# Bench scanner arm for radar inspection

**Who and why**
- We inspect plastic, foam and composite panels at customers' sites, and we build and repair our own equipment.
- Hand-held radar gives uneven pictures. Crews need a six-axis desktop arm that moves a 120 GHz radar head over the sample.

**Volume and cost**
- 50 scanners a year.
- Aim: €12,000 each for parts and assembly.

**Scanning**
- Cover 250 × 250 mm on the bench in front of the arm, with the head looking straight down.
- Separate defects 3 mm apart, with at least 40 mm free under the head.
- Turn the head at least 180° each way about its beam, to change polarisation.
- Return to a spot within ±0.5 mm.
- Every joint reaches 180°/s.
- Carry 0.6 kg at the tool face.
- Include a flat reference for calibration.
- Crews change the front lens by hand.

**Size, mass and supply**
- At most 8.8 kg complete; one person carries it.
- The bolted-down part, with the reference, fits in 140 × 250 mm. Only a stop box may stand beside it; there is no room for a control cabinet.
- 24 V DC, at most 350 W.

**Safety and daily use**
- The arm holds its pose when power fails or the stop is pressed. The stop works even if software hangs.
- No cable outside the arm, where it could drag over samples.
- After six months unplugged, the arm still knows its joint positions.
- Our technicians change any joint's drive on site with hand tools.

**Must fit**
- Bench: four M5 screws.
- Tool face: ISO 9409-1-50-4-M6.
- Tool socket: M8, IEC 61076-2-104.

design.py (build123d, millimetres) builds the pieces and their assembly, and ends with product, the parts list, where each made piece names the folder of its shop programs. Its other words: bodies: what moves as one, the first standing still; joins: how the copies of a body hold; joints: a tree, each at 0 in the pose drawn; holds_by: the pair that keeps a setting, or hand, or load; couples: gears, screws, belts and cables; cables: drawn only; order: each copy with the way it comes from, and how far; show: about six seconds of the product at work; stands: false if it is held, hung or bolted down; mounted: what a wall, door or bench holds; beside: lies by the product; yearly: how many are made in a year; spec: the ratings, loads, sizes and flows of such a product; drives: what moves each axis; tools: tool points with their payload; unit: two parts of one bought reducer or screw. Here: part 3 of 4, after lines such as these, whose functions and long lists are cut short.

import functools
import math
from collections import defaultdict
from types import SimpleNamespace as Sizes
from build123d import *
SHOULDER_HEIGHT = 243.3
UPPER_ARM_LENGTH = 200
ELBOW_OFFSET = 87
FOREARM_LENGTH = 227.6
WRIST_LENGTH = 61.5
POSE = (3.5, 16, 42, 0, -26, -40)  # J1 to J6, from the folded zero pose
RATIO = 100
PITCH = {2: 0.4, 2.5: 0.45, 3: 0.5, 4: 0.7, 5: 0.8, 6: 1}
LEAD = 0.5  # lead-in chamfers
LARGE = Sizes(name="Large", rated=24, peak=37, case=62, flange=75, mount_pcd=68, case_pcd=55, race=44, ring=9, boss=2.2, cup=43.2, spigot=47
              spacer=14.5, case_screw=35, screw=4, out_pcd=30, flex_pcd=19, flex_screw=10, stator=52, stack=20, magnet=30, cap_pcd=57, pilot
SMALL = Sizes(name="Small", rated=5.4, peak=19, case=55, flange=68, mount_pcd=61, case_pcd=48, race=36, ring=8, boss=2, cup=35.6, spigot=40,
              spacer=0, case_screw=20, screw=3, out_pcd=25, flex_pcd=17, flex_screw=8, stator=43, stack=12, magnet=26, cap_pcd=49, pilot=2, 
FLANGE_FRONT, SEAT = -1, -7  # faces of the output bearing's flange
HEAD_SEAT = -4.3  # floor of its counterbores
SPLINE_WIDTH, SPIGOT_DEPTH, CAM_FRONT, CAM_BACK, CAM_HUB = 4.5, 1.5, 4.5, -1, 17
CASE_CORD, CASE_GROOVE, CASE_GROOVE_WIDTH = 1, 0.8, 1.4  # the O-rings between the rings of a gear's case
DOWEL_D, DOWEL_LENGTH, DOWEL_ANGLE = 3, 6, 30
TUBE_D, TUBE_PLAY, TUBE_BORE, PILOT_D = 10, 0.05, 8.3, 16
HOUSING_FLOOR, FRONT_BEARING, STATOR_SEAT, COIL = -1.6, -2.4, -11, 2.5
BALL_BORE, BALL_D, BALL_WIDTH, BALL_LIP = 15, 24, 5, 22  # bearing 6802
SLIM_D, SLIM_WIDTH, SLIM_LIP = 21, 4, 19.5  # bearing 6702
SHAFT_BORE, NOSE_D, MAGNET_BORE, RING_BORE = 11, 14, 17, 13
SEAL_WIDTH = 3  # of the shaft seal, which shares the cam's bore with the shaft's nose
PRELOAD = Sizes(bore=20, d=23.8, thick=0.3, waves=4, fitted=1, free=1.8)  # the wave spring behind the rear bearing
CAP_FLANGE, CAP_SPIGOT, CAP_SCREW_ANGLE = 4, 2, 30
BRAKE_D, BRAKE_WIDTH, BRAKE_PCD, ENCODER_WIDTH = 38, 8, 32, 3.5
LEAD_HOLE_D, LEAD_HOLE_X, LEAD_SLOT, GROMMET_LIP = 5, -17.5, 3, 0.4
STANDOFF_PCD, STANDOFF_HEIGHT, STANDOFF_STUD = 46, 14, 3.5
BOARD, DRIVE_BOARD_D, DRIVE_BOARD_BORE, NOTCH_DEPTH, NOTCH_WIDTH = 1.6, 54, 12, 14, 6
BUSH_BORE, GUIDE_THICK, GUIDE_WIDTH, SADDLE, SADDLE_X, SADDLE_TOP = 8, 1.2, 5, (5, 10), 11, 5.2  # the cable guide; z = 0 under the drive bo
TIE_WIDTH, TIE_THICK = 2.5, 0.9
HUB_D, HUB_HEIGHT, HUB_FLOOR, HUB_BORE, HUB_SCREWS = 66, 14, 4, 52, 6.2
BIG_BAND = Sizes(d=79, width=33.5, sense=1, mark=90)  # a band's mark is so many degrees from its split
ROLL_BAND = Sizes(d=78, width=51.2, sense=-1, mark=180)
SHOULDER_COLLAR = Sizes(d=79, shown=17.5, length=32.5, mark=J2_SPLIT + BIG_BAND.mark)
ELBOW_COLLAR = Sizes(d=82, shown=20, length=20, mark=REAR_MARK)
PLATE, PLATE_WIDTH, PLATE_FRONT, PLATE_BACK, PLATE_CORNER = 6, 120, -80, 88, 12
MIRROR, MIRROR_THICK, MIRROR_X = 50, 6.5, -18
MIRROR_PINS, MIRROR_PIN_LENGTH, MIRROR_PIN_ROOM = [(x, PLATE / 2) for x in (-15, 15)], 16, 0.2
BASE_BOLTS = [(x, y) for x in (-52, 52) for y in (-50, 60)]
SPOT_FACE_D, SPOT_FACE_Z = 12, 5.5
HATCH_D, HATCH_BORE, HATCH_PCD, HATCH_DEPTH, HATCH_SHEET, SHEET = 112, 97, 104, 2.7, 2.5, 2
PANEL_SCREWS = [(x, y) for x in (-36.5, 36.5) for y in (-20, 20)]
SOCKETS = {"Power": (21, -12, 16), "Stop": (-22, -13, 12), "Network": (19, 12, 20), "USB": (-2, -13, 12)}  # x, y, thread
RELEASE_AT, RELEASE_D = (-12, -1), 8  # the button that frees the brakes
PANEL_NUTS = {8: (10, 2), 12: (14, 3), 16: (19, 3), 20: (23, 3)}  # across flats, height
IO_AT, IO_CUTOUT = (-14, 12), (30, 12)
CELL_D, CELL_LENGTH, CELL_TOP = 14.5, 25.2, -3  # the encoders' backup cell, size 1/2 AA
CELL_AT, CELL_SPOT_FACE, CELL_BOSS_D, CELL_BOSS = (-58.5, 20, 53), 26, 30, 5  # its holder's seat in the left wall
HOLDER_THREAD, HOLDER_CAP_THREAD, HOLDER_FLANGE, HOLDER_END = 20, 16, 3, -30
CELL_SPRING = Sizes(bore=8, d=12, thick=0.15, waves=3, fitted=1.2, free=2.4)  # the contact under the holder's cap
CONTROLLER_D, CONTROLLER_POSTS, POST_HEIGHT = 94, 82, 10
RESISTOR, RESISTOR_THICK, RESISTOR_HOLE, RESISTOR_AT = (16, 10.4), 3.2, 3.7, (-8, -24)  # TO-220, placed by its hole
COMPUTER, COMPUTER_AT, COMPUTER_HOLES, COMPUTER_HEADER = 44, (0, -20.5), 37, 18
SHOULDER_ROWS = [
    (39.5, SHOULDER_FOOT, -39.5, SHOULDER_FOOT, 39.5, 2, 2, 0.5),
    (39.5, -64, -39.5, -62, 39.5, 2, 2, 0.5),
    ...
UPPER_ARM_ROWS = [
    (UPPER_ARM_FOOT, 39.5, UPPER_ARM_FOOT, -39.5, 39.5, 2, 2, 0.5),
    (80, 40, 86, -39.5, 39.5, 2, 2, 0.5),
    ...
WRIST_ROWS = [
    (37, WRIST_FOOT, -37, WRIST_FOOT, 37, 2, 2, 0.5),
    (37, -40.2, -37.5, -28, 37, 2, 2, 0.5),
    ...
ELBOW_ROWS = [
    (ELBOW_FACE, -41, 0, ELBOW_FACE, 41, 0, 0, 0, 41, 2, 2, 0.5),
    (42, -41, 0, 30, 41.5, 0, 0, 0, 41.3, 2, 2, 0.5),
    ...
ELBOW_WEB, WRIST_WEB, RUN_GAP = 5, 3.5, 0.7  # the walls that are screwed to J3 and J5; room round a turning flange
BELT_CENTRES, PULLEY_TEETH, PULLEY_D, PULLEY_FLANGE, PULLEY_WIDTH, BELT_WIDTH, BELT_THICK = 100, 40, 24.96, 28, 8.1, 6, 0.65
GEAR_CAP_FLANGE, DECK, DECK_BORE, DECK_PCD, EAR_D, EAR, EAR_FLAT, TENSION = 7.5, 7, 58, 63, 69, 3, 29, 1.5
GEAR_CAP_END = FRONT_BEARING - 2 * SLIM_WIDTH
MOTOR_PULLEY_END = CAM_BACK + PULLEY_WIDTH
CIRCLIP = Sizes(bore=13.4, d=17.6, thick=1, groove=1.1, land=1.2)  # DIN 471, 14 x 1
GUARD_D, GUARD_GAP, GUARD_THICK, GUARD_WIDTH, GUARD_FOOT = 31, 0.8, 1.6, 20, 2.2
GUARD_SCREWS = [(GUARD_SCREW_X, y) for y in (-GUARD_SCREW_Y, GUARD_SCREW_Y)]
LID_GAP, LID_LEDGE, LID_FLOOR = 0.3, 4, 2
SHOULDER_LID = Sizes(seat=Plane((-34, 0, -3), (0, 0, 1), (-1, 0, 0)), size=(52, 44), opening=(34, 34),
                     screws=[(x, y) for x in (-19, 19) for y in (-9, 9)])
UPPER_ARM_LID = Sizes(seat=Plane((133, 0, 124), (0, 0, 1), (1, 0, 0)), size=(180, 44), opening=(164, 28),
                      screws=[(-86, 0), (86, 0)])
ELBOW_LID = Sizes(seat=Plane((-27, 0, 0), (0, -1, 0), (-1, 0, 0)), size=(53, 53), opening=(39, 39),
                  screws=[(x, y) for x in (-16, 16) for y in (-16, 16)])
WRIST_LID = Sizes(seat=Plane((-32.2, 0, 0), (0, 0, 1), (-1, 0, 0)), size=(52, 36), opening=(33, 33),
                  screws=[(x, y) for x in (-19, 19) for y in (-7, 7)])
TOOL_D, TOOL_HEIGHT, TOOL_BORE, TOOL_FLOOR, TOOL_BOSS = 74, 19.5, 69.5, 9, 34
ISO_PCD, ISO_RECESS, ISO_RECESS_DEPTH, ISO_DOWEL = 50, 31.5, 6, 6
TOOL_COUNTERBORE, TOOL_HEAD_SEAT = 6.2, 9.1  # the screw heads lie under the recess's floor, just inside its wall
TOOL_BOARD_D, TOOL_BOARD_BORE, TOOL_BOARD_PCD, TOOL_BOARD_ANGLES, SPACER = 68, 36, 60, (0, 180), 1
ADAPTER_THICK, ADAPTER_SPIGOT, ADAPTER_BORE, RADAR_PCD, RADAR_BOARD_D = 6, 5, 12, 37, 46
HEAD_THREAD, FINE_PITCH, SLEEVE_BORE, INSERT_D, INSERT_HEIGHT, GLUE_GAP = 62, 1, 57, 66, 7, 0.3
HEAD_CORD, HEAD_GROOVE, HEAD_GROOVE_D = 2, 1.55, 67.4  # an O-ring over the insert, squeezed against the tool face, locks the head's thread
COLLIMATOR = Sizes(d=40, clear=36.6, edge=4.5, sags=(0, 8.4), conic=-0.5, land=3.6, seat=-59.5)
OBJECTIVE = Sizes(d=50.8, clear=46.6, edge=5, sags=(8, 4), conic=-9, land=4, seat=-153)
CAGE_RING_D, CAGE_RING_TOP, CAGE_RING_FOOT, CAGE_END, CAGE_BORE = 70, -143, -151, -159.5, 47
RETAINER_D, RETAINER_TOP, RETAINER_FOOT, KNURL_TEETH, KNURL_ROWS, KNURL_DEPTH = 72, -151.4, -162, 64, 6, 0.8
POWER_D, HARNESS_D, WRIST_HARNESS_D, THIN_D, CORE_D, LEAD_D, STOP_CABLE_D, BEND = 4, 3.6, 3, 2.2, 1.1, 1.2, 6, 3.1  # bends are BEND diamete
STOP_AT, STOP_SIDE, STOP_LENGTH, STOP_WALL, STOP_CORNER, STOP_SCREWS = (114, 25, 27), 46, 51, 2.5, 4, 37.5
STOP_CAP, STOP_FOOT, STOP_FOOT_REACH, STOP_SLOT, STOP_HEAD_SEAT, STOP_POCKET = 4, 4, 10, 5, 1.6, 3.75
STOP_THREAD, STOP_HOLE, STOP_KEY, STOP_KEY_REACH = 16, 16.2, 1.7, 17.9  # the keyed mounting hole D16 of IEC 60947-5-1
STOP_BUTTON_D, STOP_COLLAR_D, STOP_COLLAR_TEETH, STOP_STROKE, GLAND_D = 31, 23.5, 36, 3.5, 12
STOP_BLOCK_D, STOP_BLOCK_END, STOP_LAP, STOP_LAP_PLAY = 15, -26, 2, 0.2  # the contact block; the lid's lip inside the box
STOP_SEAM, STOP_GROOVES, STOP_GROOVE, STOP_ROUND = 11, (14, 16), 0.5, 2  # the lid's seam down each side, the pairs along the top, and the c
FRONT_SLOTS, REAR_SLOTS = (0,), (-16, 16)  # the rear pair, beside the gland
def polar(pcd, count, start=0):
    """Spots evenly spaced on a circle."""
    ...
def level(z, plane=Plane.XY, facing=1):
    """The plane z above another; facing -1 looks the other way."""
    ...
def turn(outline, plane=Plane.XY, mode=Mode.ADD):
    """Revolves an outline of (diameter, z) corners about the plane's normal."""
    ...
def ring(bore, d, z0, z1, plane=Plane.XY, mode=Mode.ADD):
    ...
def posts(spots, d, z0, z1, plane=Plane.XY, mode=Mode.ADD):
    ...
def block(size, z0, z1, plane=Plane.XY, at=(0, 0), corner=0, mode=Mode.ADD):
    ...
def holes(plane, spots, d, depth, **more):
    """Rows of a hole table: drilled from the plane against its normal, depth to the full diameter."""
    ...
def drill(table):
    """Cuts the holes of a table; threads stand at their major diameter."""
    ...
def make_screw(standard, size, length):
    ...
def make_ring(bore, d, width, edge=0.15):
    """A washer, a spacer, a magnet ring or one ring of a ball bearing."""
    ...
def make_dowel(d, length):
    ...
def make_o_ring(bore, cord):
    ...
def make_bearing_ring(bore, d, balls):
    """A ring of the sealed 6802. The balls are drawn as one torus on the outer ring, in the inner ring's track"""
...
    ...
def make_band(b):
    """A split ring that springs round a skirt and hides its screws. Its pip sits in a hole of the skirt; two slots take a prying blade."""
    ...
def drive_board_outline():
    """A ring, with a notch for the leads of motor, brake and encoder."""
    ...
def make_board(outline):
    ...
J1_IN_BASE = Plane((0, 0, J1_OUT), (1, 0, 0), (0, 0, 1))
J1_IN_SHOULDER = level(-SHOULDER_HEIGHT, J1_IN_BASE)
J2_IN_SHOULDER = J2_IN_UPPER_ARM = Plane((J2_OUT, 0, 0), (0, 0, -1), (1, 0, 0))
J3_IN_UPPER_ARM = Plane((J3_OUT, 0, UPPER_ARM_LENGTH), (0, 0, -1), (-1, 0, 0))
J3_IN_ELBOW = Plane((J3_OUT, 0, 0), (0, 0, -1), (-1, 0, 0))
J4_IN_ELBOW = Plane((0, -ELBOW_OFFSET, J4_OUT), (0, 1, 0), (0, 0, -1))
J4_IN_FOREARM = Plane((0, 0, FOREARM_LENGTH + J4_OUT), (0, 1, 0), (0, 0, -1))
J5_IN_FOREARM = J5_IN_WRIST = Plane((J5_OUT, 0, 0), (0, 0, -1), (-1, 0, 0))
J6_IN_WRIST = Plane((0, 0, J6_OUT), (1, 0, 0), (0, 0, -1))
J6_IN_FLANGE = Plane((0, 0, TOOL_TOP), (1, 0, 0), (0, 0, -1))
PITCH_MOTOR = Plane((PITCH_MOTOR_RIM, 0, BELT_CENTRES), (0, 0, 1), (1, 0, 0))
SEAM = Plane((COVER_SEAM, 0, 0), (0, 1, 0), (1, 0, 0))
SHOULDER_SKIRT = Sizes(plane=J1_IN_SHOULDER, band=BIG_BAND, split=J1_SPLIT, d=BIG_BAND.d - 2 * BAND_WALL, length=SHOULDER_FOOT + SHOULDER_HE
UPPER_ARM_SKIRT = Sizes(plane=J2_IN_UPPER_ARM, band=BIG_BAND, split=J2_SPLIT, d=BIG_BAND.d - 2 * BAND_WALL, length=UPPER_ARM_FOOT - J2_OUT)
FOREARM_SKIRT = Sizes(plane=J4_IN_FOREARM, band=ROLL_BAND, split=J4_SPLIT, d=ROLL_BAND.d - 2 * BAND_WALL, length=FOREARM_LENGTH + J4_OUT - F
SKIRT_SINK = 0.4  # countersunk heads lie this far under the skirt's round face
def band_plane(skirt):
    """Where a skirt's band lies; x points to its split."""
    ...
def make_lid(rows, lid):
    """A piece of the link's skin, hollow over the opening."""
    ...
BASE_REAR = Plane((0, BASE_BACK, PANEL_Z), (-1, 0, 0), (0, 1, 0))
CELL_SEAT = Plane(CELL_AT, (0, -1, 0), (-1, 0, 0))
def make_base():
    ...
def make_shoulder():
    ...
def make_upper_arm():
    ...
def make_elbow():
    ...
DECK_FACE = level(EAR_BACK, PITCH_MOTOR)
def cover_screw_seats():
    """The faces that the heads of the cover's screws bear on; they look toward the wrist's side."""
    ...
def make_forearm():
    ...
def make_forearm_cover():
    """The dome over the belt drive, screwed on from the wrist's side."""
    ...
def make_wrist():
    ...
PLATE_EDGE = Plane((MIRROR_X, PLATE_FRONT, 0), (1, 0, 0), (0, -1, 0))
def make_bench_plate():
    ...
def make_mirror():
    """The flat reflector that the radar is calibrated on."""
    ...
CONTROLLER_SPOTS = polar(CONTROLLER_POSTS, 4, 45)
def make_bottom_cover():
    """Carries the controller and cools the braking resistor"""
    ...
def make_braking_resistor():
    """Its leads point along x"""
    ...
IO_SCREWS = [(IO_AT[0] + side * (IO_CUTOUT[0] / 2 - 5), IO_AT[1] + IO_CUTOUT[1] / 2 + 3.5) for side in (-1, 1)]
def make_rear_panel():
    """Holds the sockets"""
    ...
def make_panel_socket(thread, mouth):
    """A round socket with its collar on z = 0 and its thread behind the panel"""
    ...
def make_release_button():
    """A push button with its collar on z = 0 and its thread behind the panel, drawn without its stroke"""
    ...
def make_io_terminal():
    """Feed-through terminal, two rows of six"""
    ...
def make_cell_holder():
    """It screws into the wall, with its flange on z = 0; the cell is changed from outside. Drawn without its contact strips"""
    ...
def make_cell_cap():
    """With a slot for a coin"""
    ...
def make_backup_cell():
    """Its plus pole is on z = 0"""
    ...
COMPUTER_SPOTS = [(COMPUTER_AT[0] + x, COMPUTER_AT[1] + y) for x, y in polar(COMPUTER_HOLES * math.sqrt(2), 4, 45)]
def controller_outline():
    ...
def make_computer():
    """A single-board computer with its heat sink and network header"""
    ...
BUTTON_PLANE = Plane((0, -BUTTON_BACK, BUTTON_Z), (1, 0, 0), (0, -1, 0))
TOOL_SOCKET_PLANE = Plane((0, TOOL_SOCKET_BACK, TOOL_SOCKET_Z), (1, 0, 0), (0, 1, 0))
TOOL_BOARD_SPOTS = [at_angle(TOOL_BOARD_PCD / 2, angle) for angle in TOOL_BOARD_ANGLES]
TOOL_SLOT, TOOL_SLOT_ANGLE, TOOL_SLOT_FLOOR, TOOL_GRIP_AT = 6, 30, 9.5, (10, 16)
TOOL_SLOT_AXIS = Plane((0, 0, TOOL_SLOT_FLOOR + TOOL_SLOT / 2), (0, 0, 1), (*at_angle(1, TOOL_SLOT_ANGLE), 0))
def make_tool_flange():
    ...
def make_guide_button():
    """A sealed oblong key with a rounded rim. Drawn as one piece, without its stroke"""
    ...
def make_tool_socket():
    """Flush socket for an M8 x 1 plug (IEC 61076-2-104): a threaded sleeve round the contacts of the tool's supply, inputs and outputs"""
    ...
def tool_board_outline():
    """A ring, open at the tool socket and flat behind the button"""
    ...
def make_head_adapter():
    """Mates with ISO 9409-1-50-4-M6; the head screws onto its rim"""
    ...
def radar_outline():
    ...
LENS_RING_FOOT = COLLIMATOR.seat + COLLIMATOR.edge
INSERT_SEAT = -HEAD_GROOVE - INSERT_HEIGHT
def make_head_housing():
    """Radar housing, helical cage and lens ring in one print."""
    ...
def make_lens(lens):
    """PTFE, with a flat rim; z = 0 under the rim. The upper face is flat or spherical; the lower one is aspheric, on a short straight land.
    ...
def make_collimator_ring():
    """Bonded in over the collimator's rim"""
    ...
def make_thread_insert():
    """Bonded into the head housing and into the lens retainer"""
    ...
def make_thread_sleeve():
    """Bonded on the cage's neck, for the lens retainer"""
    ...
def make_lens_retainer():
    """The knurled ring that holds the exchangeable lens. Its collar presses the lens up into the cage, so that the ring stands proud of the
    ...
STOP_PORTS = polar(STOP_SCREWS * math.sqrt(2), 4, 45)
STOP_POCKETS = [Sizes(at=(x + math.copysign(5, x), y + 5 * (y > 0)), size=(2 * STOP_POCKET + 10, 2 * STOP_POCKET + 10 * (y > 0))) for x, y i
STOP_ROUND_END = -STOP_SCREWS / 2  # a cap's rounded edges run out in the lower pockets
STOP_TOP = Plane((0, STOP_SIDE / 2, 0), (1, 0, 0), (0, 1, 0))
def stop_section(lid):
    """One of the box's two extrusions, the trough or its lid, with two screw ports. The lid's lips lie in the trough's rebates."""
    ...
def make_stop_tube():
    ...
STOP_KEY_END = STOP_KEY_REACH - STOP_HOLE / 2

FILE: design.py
def make_stop_lid():
    """The switch is fitted while the lid is off, so that a socket spanner reaches its nut; the notch keeps it from turning."""
    with BuildPart() as lid:
        extrude(stop_section(lid=True), STOP_LENGTH / 2, both=True)
        ring(0, STOP_HOLE, -STOP_WALL - 0.5, 0, STOP_TOP, Mode.SUBTRACT)
        block((STOP_KEY, STOP_KEY_END), -STOP_WALL - 0.5, 0, STOP_TOP, at=(0, STOP_KEY_END / 2), corner=0.75, mode=Mode.SUBTRACT)
    return lid.part


def stop_cap_holes():
    face = level(STOP_CAP)
    return holes(face, STOP_PORTS, 3.2, STOP_CAP + 0.5) + holes(face, [(0, 0)], GLAND_D - 1.5, STOP_CAP + 3.5, tap=GLAND_D, pitch=1.5, tap_depth=STOP_CAP + 3)


def make_stop_cap(slots):
    """An end cap with its slotted foot; z = 0 on the tube's end."""
    sole = Plane((0, -STOP_SIDE / 2 - STOP_FOOT, 0), (-1, 0, 0), (0, 1, 0))
    reach = STOP_CAP + STOP_FOOT_REACH
    with BuildPart() as cap:
        with BuildSketch() as plate:
            with Locations((0, -STOP_FOOT / 2)):
                Rectangle(STOP_SIDE, STOP_SIDE + STOP_FOOT)
            fillet(plate.vertices().group_by(Axis.Y)[-1], STOP_CORNER)
        extrude(amount=STOP_CAP)
        fillet(cap.edges().group_by(Axis.Z)[-1].sort_by(Axis.Y)[1:], STOP_ROUND)
        block((STOP_SIDE, STOP_ROUND_END - sole.origin.Y), 0, STOP_CAP, at=(0, (STOP_ROUND_END + sole.origin.Y) / 2))
        with BuildSketch(sole) as foot:
            Rectangle(STOP_SIDE, reach, align=(Align.CENTER, Align.MIN))
            fillet(foot.vertices().group_by(Axis.Y)[-1], STOP_CORNER)
            with Locations(*[(x, reach) for x in slots]):
                SlotOverall(2 * STOP_FOOT_REACH - 4, STOP_SLOT, rotation=90, mode=Mode.SUBTRACT)
        extrude(amount=STOP_FOOT)
        for pocket in STOP_POCKETS:
            block(pocket.size, STOP_HEAD_SEAT, STOP_CAP, at=pocket.at, corner=STOP_POCKET - 0.25, mode=Mode.SUBTRACT)
        drill(stop_cap_holes())
    return cap.part


def make_stop_body():
    """The stop switch's yellow collar with its fine teeth, its key, thread and contact block; z = 0 on the box."""
    with BuildPart() as body:
        turn([(0, STOP_BLOCK_END), (STOP_BLOCK_D, STOP_BLOCK_END, 1), (STOP_BLOCK_D, -11), (STOP_THREAD, -11, 0.3), (STOP_THREAD, 0), (STOP_COLLAR_D, 0),
              (STOP_COLLAR_D, 11), (12.1, 11), (12.1, -8.5), (0, -8.5)])
        block((STOP_KEY - 0.2, 2), 0.3 - STOP_WALL, 0, at=(0, STOP_KEY_END - 1.3), corner=0.6)
        posts(polar(STOP_COLLAR_D, STOP_COLLAR_TEETH), 0.8, 5, 11, mode=Mode.SUBTRACT)
    return body.part


def make_stop_mushroom():
    with BuildPart() as mushroom:
        with BuildSketch(Plane.XZ) as half:
            with BuildLine():
                r = STOP_BUTTON_D / 2
                Polyline((r, 17.8), (r, 12.5), (13.5, 12.5), (13.2, 6.5), (12, 6.5), (12, 11 + STOP_STROKE), (6, 11 + STOP_STROKE), (6, -5), (0, -5), (0, 20))
                TangentArc((0, 20), (r, 17.8), tangent=(1, 0))
            make_face()
            fillet(half.vertices().group_by(Axis.X)[-1], 1.8)
        revolve(axis=Axis.Z)
    return mushroom.part


def make_blanking_plug():
    with BuildPart() as plug:
        turn([(0, -6), (GLAND_D, -6, LEAD), (GLAND_D, 0), (13.5, 0), (13.5, 1, 0.3), (11, 1), (11, 0.4), (0, 0.4)])
        block((3, 2), -0.6, 1, at=(0, -4), mode=Mode.SUBTRACT)
    return plug.part


def make_gland():
    with BuildPart() as gland:
        turn([(6.5, -8), (GLAND_D, -8), (GLAND_D, 5.5), (16.7, 5.5), (16.7, 17), (12, 22), (6.5, 22)])
        add(make_nut(GLAND_D, 15, 3.5))
    return gland.part


def make_stop_plug():
    """The stop cable's moulded plug, with its coupling nut"""
    with BuildPart() as plug:
        turn([(12, 0), (15, 0, LEAD), (15, 9, LEAD), (12, 9), (13, 10), (13, 18), (8, 24), (0, 24), (0, 4), (12, 4)])
    return plug.part


# ================================================================ assembly
FRAME = {"base": Pos(0, 0, PLATE)}
FRAME["shoulder"] = FRAME["base"] * Pos(0, 0, SHOULDER_HEIGHT) * Rot(0, 0, POSE[0])

FRAME["upper arm"] = FRAME["shoulder"] * Rot(POSE[1], 0, 0)
FRAME["elbow"] = FRAME["upper arm"] * Pos(0, 0, UPPER_ARM_LENGTH) * Rot(-POSE[2], 0, 0)
FRAME["forearm"] = FRAME["elbow"] * Pos(0, -ELBOW_OFFSET, -FOREARM_LENGTH) * Rot(0, 0, POSE[3])
FRAME["wrist"] = FRAME["forearm"] * Rot(-POSE[4], 0, 0)
FRAME["tool"] = FRAME["wrist"] * Pos(0, 0, -WRIST_LENGTH) * Rot(0, 0, POSE[5])


def on(body, plane=Plane.XY):
    """A plane of a link, where it lies in the product."""
    return Plane(FRAME[body] * plane.location)


def axis(name, s, holder, turned, fixed, output, sense=1):
    return Sizes(name=name, s=s, holder=holder, turned=turned, rotor=f"{name} rotor", fixed=on(holder, fixed), output=on(turned, output), sense=sense)


J1 = axis("J1", LARGE, "base", "shoulder", J1_IN_BASE, J1_IN_SHOULDER)
J2 = axis("J2", LARGE, "shoulder", "upper arm", J2_IN_SHOULDER, J2_IN_UPPER_ARM)
J3 = axis("J3", LARGE, "upper arm", "elbow", J3_IN_UPPER_ARM, J3_IN_ELBOW)
J4 = axis("J4", SMALL, "elbow", "forearm", J4_IN_ELBOW, J4_IN_FOREARM, -1)
J5 = axis("J5", SMALL, "forearm", "wrist", J5_IN_FOREARM, J5_IN_WRIST)
J6 = axis("J6", SMALL, "wrist", "tool", J6_IN_WRIST, J6_IN_FLANGE, -1)
AXES = (J1, J2, J3, J4, J5, J6)

places, bodies, joins = defaultdict(list), defaultdict(list, base=[]), []


def fit(piece, body, plane, spots=((0, 0),), way=1, travel=60, **joined):
    """Enters a copy of the piece at each spot of a plane, with its joins; gives the step that brings them in along the plane's normal."""
    names = []
    for spot in spots:
        places[piece].append(plane.location * Pos(*spot))
        names.append(f"{piece}-{len(places[piece])}")
    bodies[body] += names
    joins.extend([name, other, how] for how, other in joined.items() for name in names)
    return {"put": names, "from": list(plane.z_dir * way if isinstance(way, int) else way), "travel": travel}


def named(step):
    return step["put"][0]


def together(*steps):
    """Parts that are bought as one go in as one."""
    return {**steps[0], "put": [name for step in steps for name in step["put"]]}


def built_aside(name, steps, way, travel):
    return [{"group": name, "steps": steps}, {"put": [f"@{name}"], "from": list(way), "travel": travel}]


def ball_bearing(piece, j, rotor, plane, shaft, **seat):
    return together(fit(f"{piece} inner ring", rotor, plane, press=shaft), fit(f"{piece} outer ring", j.holder, plane, **seat))


def tie_step(piece, body, plane, x, z, saddle):
    """A cable tie round the saddle whose underside is at (x, 0, z) of the plane."""
    tie = fit(piece, body, Plane(plane.from_local_coords((x, 0, z)), plane.y_dir, plane.x_dir), tie=saddle)
    return {"put": tie["put"], "in_place": "tied"}


def motor_steps(j, rim, housing_piece, shaft_piece, nose_piece, nose_z=0):
    """Frameless motor, brake, encoder and drive board, built in their housing; notes the parts that drive.

    The cam or pulley is pressed on while the shaft's bare rear end can stand on an anvil, and the brake's hub while the cam or the nose can."""
    s, still, rotor = j.s, j.holder, j.rotor
    j.rim, j.back = rim, level(housing_end(s) - CAP_FLANGE, rim, -1)
    j.board = level(STANDOFF_HEIGHT, j.back)
    housing, cap = fit(housing_piece, still, rim), fit(f"{s.name} rear cap", still, level(housing_end(s), rim), way=-1)
    stator, shaft = fit(f"{s.name} stator", still, rim, way=-1, glue=named(housing)), fit(shaft_piece, rotor, rim)
    magnet = fit(f"{s.name} rotor magnet", rotor, level(STATOR_SEAT + 0.5, rim, -1), glue=named(shaft))
    nose, guide = fit(nose_piece, rotor, level(nose_z, rim), press=named(shaft)), fit("Cable guide", still, j.board, travel=15)
    j.motor, j.shaft, j.nose = [named(stator), named(magnet)], named(shaft), named(nose)
    spindle = [shaft, magnet, ball_bearing("Rotor bearing", j, rotor, level(FRONT_BEARING - BALL_WIDTH, rim), j.shaft, press=named(housing)),
               ball_bearing("Rotor bearing", j, rotor, level(rear_bearing(s), rim, -1), j.shaft)]
    rear = [cap, fit("Lead grommet", still, level(-CAP_FLANGE - CAP_SPIGOT, j.back), [(LEAD_HOLE_X, 0)], travel=10),
            fit("Wave spring", still, level(rear_bearing(s) - BALL_WIDTH - PRELOAD.fitted, rim), travel=10)]
    under_guide, *others = polar(STANDOFF_PCD, 3)
    return [housing, stator, *built_aside(f"{j.name} spindle", spindle, -rim.z_dir, 60), nose,
            *built_aside(f"{j.name} rear cap", rear, -rim.z_dir, 60),
            fit("Cap screw M2.5x8", still, j.back, cap_spots(s)),
            together(fit("Brake body", still, j.back), fit("Brake disc", rotor, j.back, press=j.shaft)),
            fit("Encoder ring", rotor, level(BRAKE_WIDTH, j.back), glue=j.shaft), fit("Encoder head", still, level(BRAKE_WIDTH, j.back)),
            fit("Button screw M2.5x16", still, level(BRAKE_WIDTH + ENCODER_WIDTH, j.back), polar(BRAKE_PCD, 3)),
            fit("Standoff", still, j.back, polar(STANDOFF_PCD, 3)), fit(f"{s.name} drive board", still, j.board), guide,
            fit("Button screw M2.5x6", still, level(BOARD, j.board), others), fit("Button screw M2.5x8", still, level(BOARD + GUIDE_THICK, j.board), [under_guide]),
            tie_step("Cable tie", still, j.board, SADDLE_X, SADDLE_TOP - GUIDE_THICK, named(guide))]


def reducer_steps(j, cam_body, cam, tube_piece):
    """The rest of the strain-wave gear and the output bearing, put on a housing's rim. Each ring is centred on the last, over an O-ring."""
    s, rim = j.s, level(j.s.rim, j.fixed)
    inner, outer = fit(f"{s.name} output inner ring", j.turned, j.output), fit(f"{s.name} output outer ring", j.holder, j.fixed)
    cup = fit(f"{s.name} flexspline", j.turned, j.output, way=-1)
    j.gear = [cam, named(cup)]
    output = [together(outer, inner), fit(f"{s.name} lip seal", j.holder, j.fixed, press=named(outer)),
              fit("Dowel 3x6", j.turned, level(flex_dowel_end(s), j.output), flex_dowels(s), way=-1, press=named(inner)), cup,
              fit(f"Button screw M{s.screw}x{s.flex_screw}", j.turned, level(-s.ring - s.boss, j.output, -1), polar(s.flex_pcd, 6, 30)),
              fit(tube_piece, j.turned, j.output, travel=100, press=named(inner)),
              fit("Dowel 3x6", j.turned, level(-DOWEL_LENGTH / 2, j.output), output_dowel(s), press=named(inner))]
    o_ring = lambda z: fit(f"{s.name} O-ring", j.holder, level(z, rim))
    rings = [o_ring(CASE_GROOVE / 2), fit(f"{s.name} circular spline", j.holder, rim), o_ring(SPLINE_WIDTH - CASE_GROOVE / 2)]
    if s.spacer:
        rings += [fit("Gear spacer", j.holder, level(SPLINE_WIDTH, rim)), o_ring(SPLINE_WIDTH + s.spacer + CASE_GROOVE / 2)]
    return [fit("Shaft seal", cam_body, level(CAM_FRONT - SEAL_WIDTH, rim), travel=15, press=cam), *rings, *built_aside(f"{j.name} output", output, rim.z_dir, 100),
            fit(f"Cap screw M3x{s.case_screw}", j.holder, level(HEAD_SEAT, j.fixed), polar(s.case_pcd, 6))]


def module_steps(j):
    motor = motor_steps(j, level(j.s.rim, j.fixed), f"{j.s.name} motor housing", f"{j.s.name} rotor shaft", f"{j.s.name} wave generator")
    return motor + reducer_steps(j, j.rotor, j.nose, f"{j.s.name} cable tube")


def mount_steps(j, link, module, collar=None, collar_piece=None):
    """A module is plugged and tied at the link's mouth, on the cables' slack, and goes into its link, over a collar if it has one."""
    reach = collar.length if collar else 0
    seat = level(SEAT - reach, j.fixed)
    steps = [fit("Dowel 3x6", j.holder, level(-DOWEL_LENGTH / 2, seat), mount_dowel(j.s), press=link)]
    if collar:
        bare = fit(collar_piece, j.holder, seat)
        dowel = fit("Dowel 3x6", j.holder, level(reach - DOWEL_LENGTH / 2, seat), mount_dowel(j.s), press=named(bare))
        steps += built_aside(f"{j.name} collar", [bare, dowel], seat.z_dir, 60)  # its dowel is pressed in while it lies on an anvil
    return [*steps, *built_aside(f"{j.name} module", module, j.fixed.z_dir, 100),
            fit(f"Cap screw M3x{10 + 5 * math.ceil(reach / 5)}", j.holder, level(HEAD_SEAT, j.fixed), mount_spots(j.s))]


def hub_steps(j, link_piece, skirt):
    """The hub on the output, the cup in which the cables are coiled, the next link over both, and six radial screws."""
    hub = fit(f"{j.s.name} output hub", j.turned, j.output)
    steps = [hub, fit(f"Cap screw M{j.s.screw}x10", j.turned, level(HUB_FLOOR, j.output), output_spots(j.s)),
             fit("Cable cup", j.turned, j.output, glue=named(hub)), fit(link_piece, j.turned, on(j.turned), way=j.output.z_dir)]
    return steps + [fit("Countersunk screw M4x12", j.turned, plane, travel=25) for plane in hub_screws(j.output, skirt.d - 2 * SKIRT_SINK)]


def band_step(j, piece, skirt, link):
    """A band is spread and pushed on from the side. It is drawn at its free size, a little into the skirt"""
    plane = on(j.turned, band_plane(skirt))
    return fit(piece, j.turned, plane, way=-plane.x_dir, travel=skirt.band.d + 5, clamp=link)


def lid_steps(piece, body, lid):
    seat = on(body, lid.seat)
    return [fit(piece, body, on(body), way=seat.z_dir, travel=25), fit("Cap screw M2x6", body, level(LID_FLOOR, seat), lid.screws, travel=25)]


def controller_steps():
    """The controller and its computer, built up on the bottom cover. It goes in last: every lead is plugged while it hangs under the hatch, on the service loops."""
    cover = level(HATCH_DEPTH - HATCH_SHEET, on("base"))
    board = level(POST_HEIGHT, cover)
    computer = level(BOARD + STANDOFF_HEIGHT, board)
    stack = [fit("Controller board", "base", board), fit("Standoff", "base", level(BOARD, board), COMPUTER_SPOTS),
             fit("Thin nut M2.5", "base", level(0, board, -1), [(x, -y) for x, y in COMPUTER_SPOTS]), fit("Computer", "base", computer, [COMPUTER_AT]),
             fit("Button screw M2.5x6", "base", level(BOARD, computer), COMPUTER_SPOTS)]
    tray = [fit("Bottom cover", "base", cover), fit("Clinch standoff", "base", cover, CONTROLLER_SPOTS, way=-1, press="Bottom cover-1"),
            fit("Braking resistor", "base", level(HATCH_SHEET, cover), [RESISTOR_AT]), fit("Countersunk screw M3x8", "base", level(0, cover, -1), [(RESISTOR_AT[0], -RESISTOR_AT[1])]),
            fit("Thin nut M3", "base", level(HATCH_SHEET + RESISTOR_THICK, cover), [RESISTOR_AT]),
            *built_aside("board stack", stack, cover.z_dir, 30), fit("Button screw M3x8", "base", level(BOARD, board), CONTROLLER_SPOTS)]
    return [*built_aside("controller", tray, -cover.z_dir, 60), fit("Countersunk screw M3x8", "base", level(0, cover, -1), polar(HATCH_PCD, 4, 45))]


def cell_steps():
    seat = on("base", CELL_SEAT)
    return [fit("Cell holder", "base", seat), fit("Backup cell", "base", level(CELL_TOP - CELL_LENGTH, seat)),
            together(fit("Cell cap", "base", seat), fit("Cell spring", "base", level(CELL_TOP, seat)))]


def panel_steps():
    rear = on("base", BASE_REAR)
    face, inside = level(SHEET, rear), level(0, rear, -1)
    steps = [fit("Rear panel", "base", rear)]
    for piece, (x, y, thread) in (*[(f"{name} socket", at) for name, at in SOCKETS.items()], ("Release button", (*RELEASE_AT, RELEASE_D))):
        steps += [fit(piece, "base", face, [(x, y)]), fit(f"Panel nut M{thread}", "base", inside, [(x, -y)])]
    steps += [fit("Signal terminal", "base", face, [IO_AT]), fit("Cap screw M2x6", "base", inside, [(x, -y) for x, y in IO_SCREWS])]
    return [*built_aside("panel", steps, rear.z_dir, 40), fit("Button screw M3x8", "base", face, PANEL_SCREWS)]


GUARD_SEAT = level(SMALL.rim - GEAR_CAP_FLANGE, J5.fixed, -1)


def pitch_steps():
    """J5: the reducer at the wrist, the motor in the barrel, and the belt between them."""
    rim, motor, deck = level(SMALL.rim, J5.fixed), on("forearm", PITCH_MOTOR), on("forearm", DECK_FACE)
    cap, shaft = fit("Gear cap", "forearm", rim, way=-1), fit("Input shaft", "J5 input", rim)
    cam, guard = fit("Small wave generator", "J5 input", rim, press=named(shaft)), fit("Pulley guard", "forearm", GUARD_SEAT)
    bearings = [ball_bearing("Input bearing", J5, "J5 input", level(FRONT_BEARING - k * SLIM_WIDTH, rim, -1), named(shaft), glue=named(cap)) for k in (0, 1)]
    gear_head = [shaft, cam, cap, *bearings, fit("Pulley", "J5 input", level(GEAR_CAP_END, rim, -1), press=named(shaft)),
                 *reducer_steps(J5, "J5 input", named(cam), "Pitch cable tube")]
    unit = motor_steps(J5, motor, "Pitch motor housing", "Pitch rotor shaft", "Motor pulley", FRONT_BEARING)
    unit.append(fit("Circlip", J5.rotor, level(MOTOR_PULLEY_END, motor), travel=10, snap=J5.shaft))
    belt = fit("Belt", "forearm", level(CAM_BACK + 1.3, motor), [(-BELT_CENTRES / 2, 0)])
    seam = on("forearm", SEAM)
    return [*mount_steps(J5, "Forearm-1", gear_head), *built_aside("J5 motor", unit, motor.z_dir, 70), {"put": belt["put"], "in_place": "wound"},
            fit("Button screw M2.5x8", "forearm", level(EAR, deck), polar(DECK_PCD, 4, 45)),
            guard, fit("Button screw M2.5x6", "forearm", level(GUARD_FOOT, GUARD_SEAT), GUARD_SCREWS),
            tie_step("Guard tie", "forearm", GUARD_SEAT, GUARD_TIE_X, GUARD_UNDER, named(guard)), fit("Forearm cover", "forearm", on("forearm"), way=seam.z_dir),
            *[fit("Tapping screw 2.2x13", "forearm", on("forearm", seat), travel=30) for seat in cover_screw_seats()]]


def flange_steps():
    face, button = on("tool"), on("tool", BUTTON_PLANE)
    board = level(TOOL_FLOOR + SPACER, face)
    flange = [fit("Tool flange", "tool", face), fit("Guide button", "tool", face, way=button.z_dir, travel=20, glue="Tool flange-1"),
              fit("Tool socket", "tool", on("tool", TOOL_SOCKET_PLANE), press="Tool flange-1"), fit("Board spacer", "tool", level(TOOL_FLOOR, face), TOOL_BOARD_SPOTS),
              fit("Tool board", "tool", board), fit("Button screw M2.5x6", "tool", level(BOARD, board), TOOL_BOARD_SPOTS),
              fit("Cable sleeve", "tool", level(TOOL_GRIP_AT[0], on("tool", TOOL_SLOT_AXIS)), way=face.z_dir, travel=15, press="Tool flange-1")]
    return [*built_aside("flange", flange, -face.z_dir, 30), fit("Cap screw M3x12", "tool", level(TOOL_HEAD_SEAT, face, -1), output_spots(SMALL), travel=30)]


def head_steps():
    face = on("tool")
    under = level(-ADAPTER_THICK, face, -1)
    board = level(STANDOFF_HEIGHT, under)
    retainer = [fit("Lens retainer", "tool", face), fit("Thread insert", "tool", level(RETAINER_TOP - INSERT_HEIGHT, face), glue="Lens retainer-1")]
    optics = [fit("Head housing", "tool", face), fit("Collimator", "tool", level(COLLIMATOR.seat, face), travel=90),
              fit("Collimator ring", "tool", level(LENS_RING_FOOT, face), travel=90, glue="Head housing-1"),
              fit("Thread insert", "tool", level(INSERT_SEAT, face), glue="Head housing-1"), fit("Thread sleeve", "tool", face, way=-1, glue="Head housing-1"),
              fit("Objective", "tool", level(OBJECTIVE.seat, face), way=-1), *built_aside("retainer", retainer, under.z_dir, 30)]
    adapter = [fit("Head adapter", "tool", face), fit("Dowel 6x10", "tool", level(-5, face), [(ISO_PCD / 2, 0)], press="Head adapter-1"),
               fit("Cable grommet", "tool", level(-ADAPTER_THICK, face), travel=15)]
    return [*built_aside("adapter", adapter, under.z_dir, 30), fit("Button screw M6x14", "tool", under, polar(ISO_PCD, 4, 45), travel=30),
            fit("Standoff", "tool", under, polar(RADAR_PCD, 3), travel=30), fit("Radar board", "tool", board, travel=30),
            fit("Button screw M2.5x6", "tool", level(BOARD, board), polar(RADAR_PCD, 3), travel=30),
            fit("Head O-ring", "tool", level(-HEAD_GROOVE / 2, face), way=-1, travel=30), *built_aside("optics", optics, under.z_dir, 40)]


STOP_BOX = Plane(STOP_AT, (1, 0, 0), (0, -1, 0))
STOP_PANEL = Plane(STOP_BOX.location * STOP_TOP.location)
STOP_ENDS = [level(STOP_LENGTH / 2, Plane(STOP_BOX.location * Rot(0, angle, 0))) for angle in (0, 180)]


def stop_box_steps():
    lid = [fit("Stop box lid", "base", STOP_BOX), together(fit("Stop switch", "base", STOP_PANEL), fit("Stop mushroom", "mushroom", STOP_PANEL)),
           fit(f"Panel nut M{STOP_THREAD}", "base", level(-STOP_WALL, STOP_PANEL, -1))]
    steps = [fit("Stop box tube", "base", STOP_BOX), *built_aside("stop lid", lid, STOP_PANEL.z_dir, 40)]
    for end, cap, fitting in zip(STOP_ENDS, ("Stop box cap", "Stop box rear cap"), ("Blanking plug", "Gland")):
        steps += [fit(cap, "base", end), fit("Tapping screw 2.9x13", "base", level(STOP_HEAD_SEAT, end), STOP_PORTS), fit(fitting, "base", level(STOP_CAP, end))]
    return built_aside("stop box", steps, (0, 0, 1), 60)


foot = level(SPOT_FACE_Z, on("base"))
# Screws in metal get medium thread-locker, and those through a gear's grease room a sealing grade
order = [
    fit("Base", "base", on("base")), *mount_steps(J1, "Base-1", module_steps(J1)), *cell_steps(), *panel_steps(), *controller_steps(),
    fit("Bench plate", "base", Plane.XY, way=-1), fit("Washer M5", "base", foot, BASE_BOLTS, travel=90), fit("Cap screw M5x12", "base", level(1, foot), BASE_BOLTS, travel=90),
    *hub_steps(J1, "Shoulder", SHOULDER_SKIRT), *mount_steps(J2, "Shoulder-1", module_steps(J2), SHOULDER_COLLAR, "Shoulder collar"),
    *hub_steps(J2, "Upper arm", UPPER_ARM_SKIRT), *mount_steps(J3, "Upper arm-1", module_steps(J3), ELBOW_COLLAR, "Elbow collar"),
    fit("Elbow", "elbow", on("elbow"), way=J3.output.z_dir), fit("Cap screw M4x12", "elbow", level(ELBOW_WEB, J3.output), output_spots(LARGE), travel=100),
    *mount_steps(J4, "Elbow-1", module_steps(J4)), *hub_steps(J4, "Forearm", FOREARM_SKIRT), *pitch_steps(),
    fit("Wrist", "wrist", on("wrist"), way=J5.output.z_dir), fit("Button screw M3x10", "wrist", level(WRIST_WEB, J5.output), output_spots(SMALL), travel=90),
    *mount_steps(J6, "Wrist-1", module_steps(J6)), *flange_steps(),
    *lid_steps("Shoulder lid", "shoulder", SHOULDER_LID), *lid_steps("Upper arm lid", "upper arm", UPPER_ARM_LID),
    *lid_steps("Elbow lid", "elbow", ELBOW_LID), *lid_steps("Wrist lid", "wrist", WRIST_LID),
    band_step(J1, "Large band", SHOULDER_SKIRT, "Shoulder-1"), band_step(J2, "Large band", UPPER_ARM_SKIRT, "Upper arm-1"),
    band_step(J4, "Roll band", FOREARM_SKIRT, "Forearm-1"), *head_steps(), *stop_box_steps(),
    fit("Stop plug", "base", level(SHEET + 2, on("base", BASE_REAR)), [SOCKETS["Stop"][:2]]),
    fit("Dowel 3x16", "base", level(-MIRROR_PIN_LENGTH / 2, PLATE_EDGE), MIRROR_PINS, travel=20, press="Bench plate-1"),
    fit("Mirror", "base", Plane.XY, [(MIRROR_X, PLATE_FRONT - MIRROR / 2)], way=PLATE_EDGE.z_dir, travel=20, press="Dowel 3x16-1")]


def copies(piece, part):
    return [place * part for place in places[piece]]


if __name__ == "__main__":
    assembly = Compound(children=[
        *copies("Bench plate", make_bench_plate()),  # Bench plate
        *copies("Mirror", make_mirror()),  # Mirror
        *copies("Base", make_base()),  # Base
        *copies("Bottom cover", make_bottom_cover()),  # Bottom cover
        *copies("Rear panel", make_rear_panel()),  # Rear panel
        *copies("Shoulder", make_shoulder()),  # Shoulder
        *copies("Upper arm", make_upper_arm()),  # Upper arm
        *copies("Elbow", make_elbow()),  # Elbow
        *copies("Forearm", make_forearm()),  # Forearm
        *copies("Wrist", make_wrist()),  # Wrist
        *copies("Shoulder lid", make_lid(SHOULDER_ROWS, SHOULDER_LID)),  # Shoulder lid
        *copies("Upper arm lid", make_lid(UPPER_ARM_ROWS, UPPER_ARM_LID)),  # Upper arm lid
        *copies("Elbow lid", make_lid(ELBOW_ROWS, ELBOW_LID)),  # Elbow lid
        *copies("Wrist lid", make_lid(WRIST_ROWS, WRIST_LID)),  # Wrist lid
        *copies("Forearm cover", make_forearm_cover()),  # Forearm cover
        *copies("Large band", make_band(BIG_BAND)),  # Large band
        *copies("Roll band", make_band(ROLL_BAND)),  # Roll band
        *copies("Shoulder collar", make_collar(SHOULDER_COLLAR)),  # Shoulder collar
        *copies("Elbow collar", make_collar(ELBOW_COLLAR)),  # Elbow collar
        *copies("Large motor housing", make_motor_housing(LARGE)),  # Large motor housing
        *copies("Small motor housing", make_motor_housing(SMALL)),  # Small motor housing
        *copies("Large rear cap", make_rear_cap(LARGE)),  # Large rear cap
        *copies("Small rear cap", make_rear_cap(SMALL)),  # Small rear cap
        *copies("Large rotor shaft", make_rotor_shaft(LARGE)),  # Large rotor shaft
        *copies("Small rotor shaft", make_rotor_shaft(SMALL)),  # Small rotor shaft
        *copies("Large cable tube", make_cable_tube(LARGE, tube_end(LARGE))),  # Large cable tube
        *copies("Small cable tube", make_cable_tube(SMALL, tube_end(SMALL))),  # Small cable tube
        *copies("Large output hub", make_output_hub(LARGE)),  # Large output hub
        *copies("Small output hub", make_output_hub(SMALL)),  # Small output hub
        *copies("Gear spacer", make_gear_spacer()),  # Gear spacer
        *copies("Cable guide", make_cable_guide()),  # Cable guide
        *copies("Cable cup", make_cable_cup()),  # Cable cup
        *copies("Cable tie", make_cable_tie((SADDLE[1], GUIDE_THICK + HARNESS_D + 0.2))),  # Cable tie
        *copies("Large stator", make_stator(LARGE)),  # Large stator
        *copies("Small stator", make_stator(SMALL)),  # Small stator
        *copies("Large rotor magnet", make_rotor_magnet(LARGE)),  # Large rotor magnet
        *copies("Small rotor magnet", make_rotor_magnet(SMALL)),  # Small rotor magnet
        *copies("Large wave generator", make_wave_generator(LARGE)),  # Large wave generator
        *copies("Small wave generator", make_wave_generator(SMALL)),  # Small wave generator
        *copies("Large flexspline", make_flexspline(LARGE)),  # Large flexspline
        *copies("Small flexspline", make_flexspline(SMALL)),  # Small flexspline
        *copies("Large circular spline", make_circular_spline(LARGE)),  # Large circular spline
        *copies("Small circular spline", make_circular_spline(SMALL)),  # Small circular spline
        *copies("Large output inner ring", make_output_inner(LARGE)),  # Large output inner ring
        *copies("Small output inner ring", make_output_inner(SMALL)),  # Small output inner ring
        *copies("Large output outer ring", make_output_outer(LARGE)),  # Large output outer ring
        *copies("Small output outer ring", make_output_outer(SMALL)),  # Small output outer ring
        *copies("Large lip seal", make_lip_seal(LARGE)),  # Large lip seal
        *copies("Small lip seal", make_lip_seal(SMALL)),  # Small lip seal
        *copies("Shaft seal", make_shaft_seal()),  # Shaft seal
        *copies("Large O-ring", make_o_ring(LARGE.spigot + 1, CASE_CORD)),  # Large O-ring
        *copies("Small O-ring", make_o_ring(SMALL.spigot + 1, CASE_CORD)),  # Small O-ring
        *copies("Rotor bearing inner ring", make_bearing_ring(BALL_BORE, 18.2, balls=False)),  # Rotor bearing inner ring
        *copies("Rotor bearing outer ring", make_bearing_ring(20.8, BALL_D, balls=True)),  # Rotor bearing outer ring
        *copies("Wave spring", make_wave_spring()),  # Wave spring
        *copies("Brake body", make_brake_body()),  # Brake body
        *copies("Brake disc", make_brake_disc()),  # Brake disc
        *copies("Encoder head", make_encoder_head()),  # Encoder head
        *copies("Encoder ring", make_ring(RING_BORE, 20, 3)),  # Encoder ring
        *copies("Pitch motor housing", make_pitch_motor_housing()),  # Pitch motor housing
        *copies("Pitch rotor shaft", make_pitch_rotor_shaft()),  # Pitch rotor shaft
        *copies("Circlip", make_circlip()),  # Circlip
        *copies("Gear cap", make_gear_cap()),  # Gear cap
        *copies("Input shaft", make_input_shaft()),  # Input shaft
        *copies("Input bearing inner ring", make_ring(BALL_BORE, 17, SLIM_WIDTH)),  # Input bearing inner ring
        *copies("Input bearing outer ring", make_ring(17.5, SLIM_D, SLIM_WIDTH)),  # Input bearing outer ring
        *copies("Pitch cable tube", make_cable_tube(SMALL, PITCH_TUBE_END)),  # Pitch cable tube
        *copies("Pulley", make_pulley(0, 2)),  # Pulley
        *copies("Motor pulley", make_pulley(CAM_BACK - FRONT_BEARING, 1)),  # Motor pulley
        *copies("Pulley guard", make_pulley_guard()),  # Pulley guard
        *copies("Guard tie", make_cable_tie((GUIDE_WIDTH + 0.4, GUARD_THICK + WRIST_HARNESS_D + 0.6))),  # Guard tie
        *copies("Belt", make_belt()),  # Belt
        *copies("Large drive board", make_board(drive_board_outline())),  # Large drive board
        *copies("Small drive board", make_board(drive_board_outline())),  # Small drive board
        *copies("Controller board", make_board(controller_outline())),  # Controller board
        *copies("Computer", make_computer()),  # Computer

        *copies("Braking resistor", make_braking_resistor()),  # Braking resistor
        *copies("Cell holder", make_cell_holder()),  # Cell holder
        *copies("Cell cap", make_cell_cap()),  # Cell cap
        *copies("Cell spring", make_wave_spring(CELL_SPRING)),  # Cell spring
        *copies("Backup cell", make_backup_cell()),  # Backup cell
        *copies("Release button", make_release_button()),  # Release button
        *copies("Power socket", make_panel_socket(16, (10, 10))),  # Power socket
        *copies("Stop socket", make_panel_socket(12, (8, 8))),  # Stop socket
        *copies("USB socket", make_panel_socket(12, (8.6, 2.8))),  # USB socket
        *copies("Network socket", make_panel_socket(20, (11.8, 8.3))),  # Network socket
        *copies("Signal terminal", make_io_terminal()),  # Signal terminal
        *copies("Tool flange", make_tool_flange()),  # Tool flange
        *copies("Guide button", make_guide_button()),  # Guide button
        *copies("Tool socket", make_tool_socket()),  # Tool socket
        *copies("Cable sleeve", make_ring(THIN_D, TOOL_SLOT + 0.4, TOOL_GRIP_AT[1] - TOOL_GRIP_AT[0], LEAD)),  # Cable sleeve
        *copies("Tool board", make_board(tool_board_outline())),  # Tool board
        *copies("Board spacer", make_ring(2.7, 5, SPACER)),  # Board spacer
        *copies("Head adapter", make_head_adapter()),  # Head adapter
        *copies("Radar board", make_board(radar_outline())),  # Radar board
        *copies("Head housing", make_head_housing()),  # Head housing
        *copies("Collimator", make_lens(COLLIMATOR)),  # Collimator
        *copies("Collimator ring", make_collimator_ring()),  # Collimator ring
        *copies("Objective", make_lens(OBJECTIVE)),  # Objective
        *copies("Lens retainer", make_lens_retainer()),  # Lens retainer
        *copies("Thread insert", make_thread_insert()),  # Thread insert
        *copies("Thread sleeve", make_thread_sleeve()),  # Thread sleeve
        *copies("Head O-ring", make_o_ring(HEAD_THREAD, HEAD_CORD)),  # Head O-ring
        *copies("Cable grommet", make_grommet(THIN_D, ADAPTER_BORE, ADAPTER_THICK + ADAPTER_SPIGOT, 2 * GROMMET_LIP)),  # Cable grommet
        *copies("Lead grommet", make_grommet(LEAD_HOLE_D - 1.5, LEAD_HOLE_D, CAP_FLANGE + CAP_SPIGOT, GROMMET_LIP)),  # Lead grommet
        *copies("Stop box tube", make_stop_tube()),  # Stop box tube
        *copies("Stop box lid", make_stop_lid()),  # Stop box lid
        *copies("Stop box cap", make_stop_cap(FRONT_SLOTS)),  # Stop box cap
        *copies("Stop box rear cap", make_stop_cap(REAR_SLOTS)),  # Stop box rear cap
        *copies("Stop switch", make_stop_body()),  # Stop switch
        *copies("Stop mushroom", make_stop_mushroom()),  # Stop mushroom
        *copies("Blanking plug", make_blanking_plug()),  # Blanking plug
        *copies("Stop plug", make_stop_plug()),  # Stop plug
        *copies("Gland", make_gland()),  # Gland
        *copies("Panel nut M8", make_nut(8, *PANEL_NUTS[8])),  # Panel nut M8
        *copies("Panel nut M12", make_nut(12, *PANEL_NUTS[12])),  # Panel nut M12
        *copies("Panel nut M16", make_nut(16, *PANEL_NUTS[16])),  # Panel nut M16
        *copies("Panel nut M20", make_nut(20, *PANEL_NUTS[20])),  # Panel nut M20
        *copies("Thin nut M2.5", make_nut(2.5, 5, 1.25)),  # Thin nut M2.5
        *copies("Thin nut M3", make_nut(3, 5.5, 1.5)),  # Thin nut M3
        *copies("Washer M5", make_ring(5.3, 10, 1)),  # Washer M5
        *copies("Standoff", make_standoff()),  # Standoff
        *copies("Clinch standoff", make_ring(3, 4.2, POST_HEIGHT)),  # Clinch standoff
        *copies("Dowel 3x6", make_dowel(DOWEL_D, DOWEL_LENGTH)),  # Dowel 3x6
        *copies("Dowel 3x16", make_dowel(DOWEL_D, MIRROR_PIN_LENGTH)),  # Dowel 3x16
        *copies("Dowel 6x10", make_dowel(ISO_DOWEL, 10)),  # Dowel 6x10
        *copies("Cap screw M2x6", make_screw("ISO4762", 2, 6)),  # Cap screw M2x6
        *copies("Cap screw M2.5x8", make_screw("ISO4762", 2.5, 8)),  # Cap screw M2.5x8
        *copies("Cap screw M3x10", make_screw("ISO4762", 3, 10)),  # Cap screw M3x10
        *copies("Cap screw M3x12", make_screw("ISO4762", 3, 12)),  # Cap screw M3x12
        *copies("Cap screw M3x20", make_screw("ISO4762", 3, 20)),  # Cap screw M3x20
        *copies("Cap screw M3x30", make_screw("ISO4762", 3, 30)),  # Cap screw M3x30
        *copies("Cap screw M3x35", make_screw("ISO4762", 3, 35)),  # Cap screw M3x35
        *copies("Cap screw M3x45", make_screw("ISO4762", 3, 45)),  # Cap screw M3x45
        *copies("Cap screw M4x10", make_screw("ISO4762", 4, 10)),  # Cap screw M4x10
        *copies("Cap screw M4x12", make_screw("ISO4762", 4, 12)),  # Cap screw M4x12
        *copies("Cap screw M5x12", make_screw("ISO4762", 5, 12)),  # Cap screw M5x12
        *copies("Button screw M2.5x6", make_screw("ISO7380", 2.5, 6)),  # Button screw M2.5x6
        *copies("Button screw M2.5x8", make_screw("ISO7380", 2.5, 8)),  # Button screw M2.5x8
        *copies("Button screw M2.5x16", make_screw("ISO7380", 2.5, 16)),  # Button screw M2.5x16
        *copies("Button screw M3x8", make_screw("ISO7380", 3, 8)),  # Button screw M3x8
        *copies("Button screw M3x10", make_screw("ISO7380", 3, 10)),  # Button screw M3x10
        *copies("Button screw M4x10", make_screw("ISO7380", 4, 10)),  # Button screw M4x10
        *copies("Button screw M6x14", make_screw("ISO7380", 6, 14)),  # Button screw M6x14
        *copies("Countersunk screw M3x8", make_screw("ISO10642", 3, 8)),  # Countersunk screw M3x8
        *copies("Countersunk screw M4x12", make_screw("ISO10642", 4, 12)),  # Countersunk screw M4x12
        *copies("Tapping screw 2.2x13", make_screw("TAPPING", 2.2, 13)),  # Tapping screw 2.2x13
        *copies("Tapping screw 2.9x13", make_screw("TAPPING", 2.9, 13)),  # Tapping screw 2.9x13
    ])


def made(piece, material, finish, **more):
    return {piece: {"folder": piece.lower().replace(" ", "_"), "material": material, "finish": finish, **more}}


def bought(piece, name, material, finish, grams, *threads, **more):
    return {piece: {"bought": name, "material": material, "finish": finish, "grams": grams, **({"threads": list(threads)} if threads else {}), **more}}


def thread(d, z0, z1, spot=(0, 0), male=False, pitch=None):
    return {"male": male, "d": d, "pitch": pitch or PITCH[d], "from": [*spot, z0], "to": [*spot, z1]}


ALUMINIUM, CASTING, SHAFT_STEEL, WHITE, BLACK = "aluminium 6061-T6", "aluminium A356", "alloy steel 42CrMo4", "white paint", "#1c1c1e plastic"
BRAKE = "spring-applied holding brake 24 V 3 W 0.4 N m"
STOP_SWITCH = f"emergency stop switch {STOP_THREAD} mm, keyed, two NC contacts 24 V 3 A, twist to release"
CELL_HOLDER = f"panel cell holder M{HOLDER_THREAD} for one 1/2 AA cell, with screw cap, contact spring and lead"


ROTOR_BEARING = f"ball bearing 6802-2RS C3, {BALL_BORE} x {BALL_D} x {BALL_WIDTH}, sealed on both sides"
INPUT_BEARING = f"thin-section ball bearing 6702-2RS C3, {BALL_BORE} x {SLIM_D} x {SLIM_WIDTH}, sealed on both sides"
PULLEY = f"timing pulley 2GT, {PULLEY_TEETH} teeth, for a {BELT_WIDTH} mm belt"


def module_pieces(s, size, motor, grams):
    gear, bearing = f"strain wave reducer set size {size}, {RATIO}:1", f"flanged crossed roller bearing {TUBE_D} x {s.flange}"
    stator, magnet, cam, cup, spline, inner, outer = grams
    return {
        **made(f"{s.name} motor housing", ALUMINIUM, "aluminium"), **made(f"{s.name} rear cap", ALUMINIUM, "aluminium"),
        **made(f"{s.name} rotor shaft", SHAFT_STEEL, "steel"), **made(f"{s.name} cable tube", "aluminium 7075-T6", "aluminium"),
        **made(f"{s.name} output hub", ALUMINIUM, "aluminium"), **made(f"{s.name} drive board", "FR4", "green"),
        **bought(f"{s.name} stator", motor, "steel", "copper", stator),
        **bought(f"{s.name} rotor magnet", motor, "steel", "nickel", magnet),
        **bought(f"{s.name} wave generator", gear, "steel", "steel", cam), **bought(f"{s.name} flexspline", gear, "steel", "steel", cup),
        **bought(f"{s.name} circular spline", gear, "steel", "blackened steel", spline), **bought(f"{s.name} output outer ring", bearing, "steel", "steel", outer),
        **bought(f"{s.name} output inner ring", bearing, "steel", "steel", inner,
                 *[thread(s.screw, 0, -s.ring, spot) for spot in output_spots(s) + polar(s.flex_pcd, 6, 30)]),
        **bought(f"{s.name} lip seal", f"lip seal {s.race} x {s.race + 4}", "rubber NBR", "black rubber", 0.5),
        f"{s.name} O-ring": {"bought": f"ORING {s.spigot + 1}x{CASE_CORD}"}}


SCREW_KINDS = {"Cap screw": "ISO4762", "Button screw": "ISO7380", "Countersunk screw": "ISO10642", "Tapping screw": "TAPPING"}
pieces = {
    **made("Bench plate", ALUMINIUM, "aluminium"), **made("Mirror", ALUMINIUM, "chrome"),
    **made("Base", CASTING, WHITE), **made("Shoulder", CASTING, WHITE), **made("Upper arm", CASTING, WHITE),
    **made("Elbow", CASTING, WHITE), **made("Forearm", CASTING, WHITE), **made("Wrist", CASTING, WHITE),
    **made("Shoulder lid", "resin", WHITE), **made("Upper arm lid", "resin", WHITE), **made("Elbow lid", "resin", WHITE),
    **made("Wrist lid", "resin", WHITE), **made("Forearm cover", "resin", WHITE),
    **made("Large band", "ABS", "#9a9ca3 plastic", flexible=True), **made("Roll band", "ABS", "#9a9ca3 plastic", flexible=True),
    **made("Shoulder collar", ALUMINIUM, "aluminium"), **made("Elbow collar", ALUMINIUM, "aluminium"), **made("Tool flange", ALUMINIUM, "aluminium"),
    **made("Bottom cover", "aluminium 5052-H32", "aluminium"), **made("Rear panel", "aluminium 5052-H32", "aluminium"),
    **module_pieces(LARGE, "17, standard cup, 24 N m rated, 54 peak", "frameless brushless motor 52 x 20, 24 V 120 W, 0.4 N m, 0.6 peak", (184, 58, 50, 24, 57, 91, 205)),
    **module_pieces(SMALL, "14, short cup, 5.4 N m rated, 19 peak", "frameless brushless motor 43 x 12, 24 V 30 W, 0.1 N m, 0.3 peak", (61, 18, 31, 11, 50, 53, 159)),
    **made("Gear spacer", ALUMINIUM, "aluminium"), **made("Cable guide", "resin", BLACK), **made("Pulley guard", "resin", BLACK),
    **made("Cable cup", "resin", BLACK), **made("Pitch rotor shaft", SHAFT_STEEL, "steel"),
    **made("Pitch motor housing", ALUMINIUM, "aluminium"), **made("Gear cap", ALUMINIUM, "aluminium"), **made("Input shaft", SHAFT_STEEL, "steel"),
    **made("Pitch cable tube", "aluminium 7075-T6", "aluminium"),
    **made("Controller board", "FR4", "green"), **made("Tool board", "FR4", "green"), **made("Radar board", "FR4", "green"),
    **made("Head adapter", ALUMINIUM, "aluminium", threads=[thread(HEAD_THREAD, 0, -ADAPTER_THICK, male=True, pitch=FINE_PITCH)]),
    **made("Head housing", "resin", BLACK),
    **made("Thread sleeve", ALUMINIUM, "aluminium", threads=[thread(HEAD_THREAD, CAGE_END, CAGE_RING_FOOT, male=True, pitch=FINE_PITCH)]),
    **made("Thread insert", ALUMINIUM, "aluminium", threads=[thread(HEAD_THREAD, 0, INSERT_HEIGHT, pitch=FINE_PITCH)]),
    **made("Collimator ring", "resin", BLACK), **made("Lens retainer", "resin", BLACK),
    **made("Collimator", "PTFE", "white plastic"), **made("Objective", "PTFE", "white plastic"),
    **made("Stop box tube", "aluminium 6063-T6", "#85888c paint"), **made("Stop box lid", "aluminium 6063-T6", "#85888c paint"),
    **made("Stop box cap", ALUMINIUM, "#6b6e72 paint"), **made("Stop box rear cap", ALUMINIUM, "#6b6e72 paint"),
    **bought("Rotor bearing inner ring", ROTOR_BEARING, "steel", "steel", 2.7), **bought("Rotor bearing outer ring", ROTOR_BEARING, "steel", "steel", 4.7),
    **bought("Input bearing inner ring", INPUT_BEARING, "steel", "steel", 1.3), **bought("Input bearing outer ring", INPUT_BEARING, "steel", "steel", 2),
    **bought("Shaft seal", f"lip seal G {TUBE_D} x {NOSE_D} x {SEAL_WIDTH}", "rubber NBR", "black rubber", 0.3),
    **bought("Brake body", BRAKE, "steel", "blackened steel", 45), **bought("Brake disc", BRAKE, "steel", "steel", 6),
    **bought("Encoder head", "read head of magnetic multi-turn ring encoder, 3.3 V, SPI, counts on from a backup cell", "plastic", "black plastic", 5),
    **bought("Encoder ring", "magnet ring of magnetic multi-turn ring encoder", "steel", "blackened steel", 4),
    **bought("Pulley", f"{PULLEY}, two flanges", "aluminium", "aluminium", 7), **bought("Motor pulley", f"{PULLEY}, one flange", "aluminium", "aluminium", 7),
    **bought("Circlip", f"circlip DIN 471 {NOSE_D} x {CIRCLIP.thick}", "spring steel", "blackened steel", 0.8, flexible=True),
    **bought("Belt", f"timing belt {2 * BELT_CENTRES + 2 * PULLEY_TEETH}-2GT-{BELT_WIDTH}", "rubber CR", "black rubber", 2),
    **bought("Standoff", f"hexagon standoff M2.5 x {STANDOFF_HEIGHT}, male and female", "brass", "brass", 1.5,
             thread(2.5, 0, -STANDOFF_STUD, male=True), thread(2.5, STANDOFF_HEIGHT, STANDOFF_HEIGHT - 6)),
    **bought("Lead grommet", "slit sleeve grommet 3.5 x 5 x 6", "silicone", "black rubber", 0.08),
    **bought("Cable grommet", "slit cable grommet 2.2 x 12 x 11", "silicone", "black rubber", 1.6),
    **bought("Cable sleeve", "slit cable sleeve 2.2 x 6.4 x 6", "silicone", "black rubber", 0.2),
    **{piece: {"bought": f"cable tie {TIE_WIDTH} x 100", "material": "PA6", "finish": "white plastic", "grams": 0.1, "flexible": True} for piece in ("Cable tie", "Guard tie")},
    **bought("Wave spring", f"wave spring washer {PRELOAD.bore} x {PRELOAD.d} x {PRELOAD.thick}, {PRELOAD.free} free, 60 N at {PRELOAD.fitted}",
             "spring steel", "blackened steel", 0.35, flexible=True),
    "Head O-ring": {"bought": f"ORING {HEAD_THREAD}x{HEAD_CORD}"},
    **bought("Board spacer", f"spacer 2.7 x 5 x {SPACER}", "PA6", "white plastic", 0.02),
    **bought("Computer", "single-board computer 5 V 4 W with heat sink", "FR4", "blue", 30),
    **bought("Braking resistor", "thick-film power resistor TO-220, 6.8 ohm 50 W", "ceramic", "black plastic", 2),
    **bought("Cell holder", CELL_HOLDER, "PA6", "black plastic", 6, thread(HOLDER_THREAD, 0, -CELL_BOSS - 2, male=True, pitch=FINE_PITCH),
             thread(HOLDER_CAP_THREAD, HOLDER_FLANGE, CELL_TOP - 1, pitch=FINE_PITCH)),
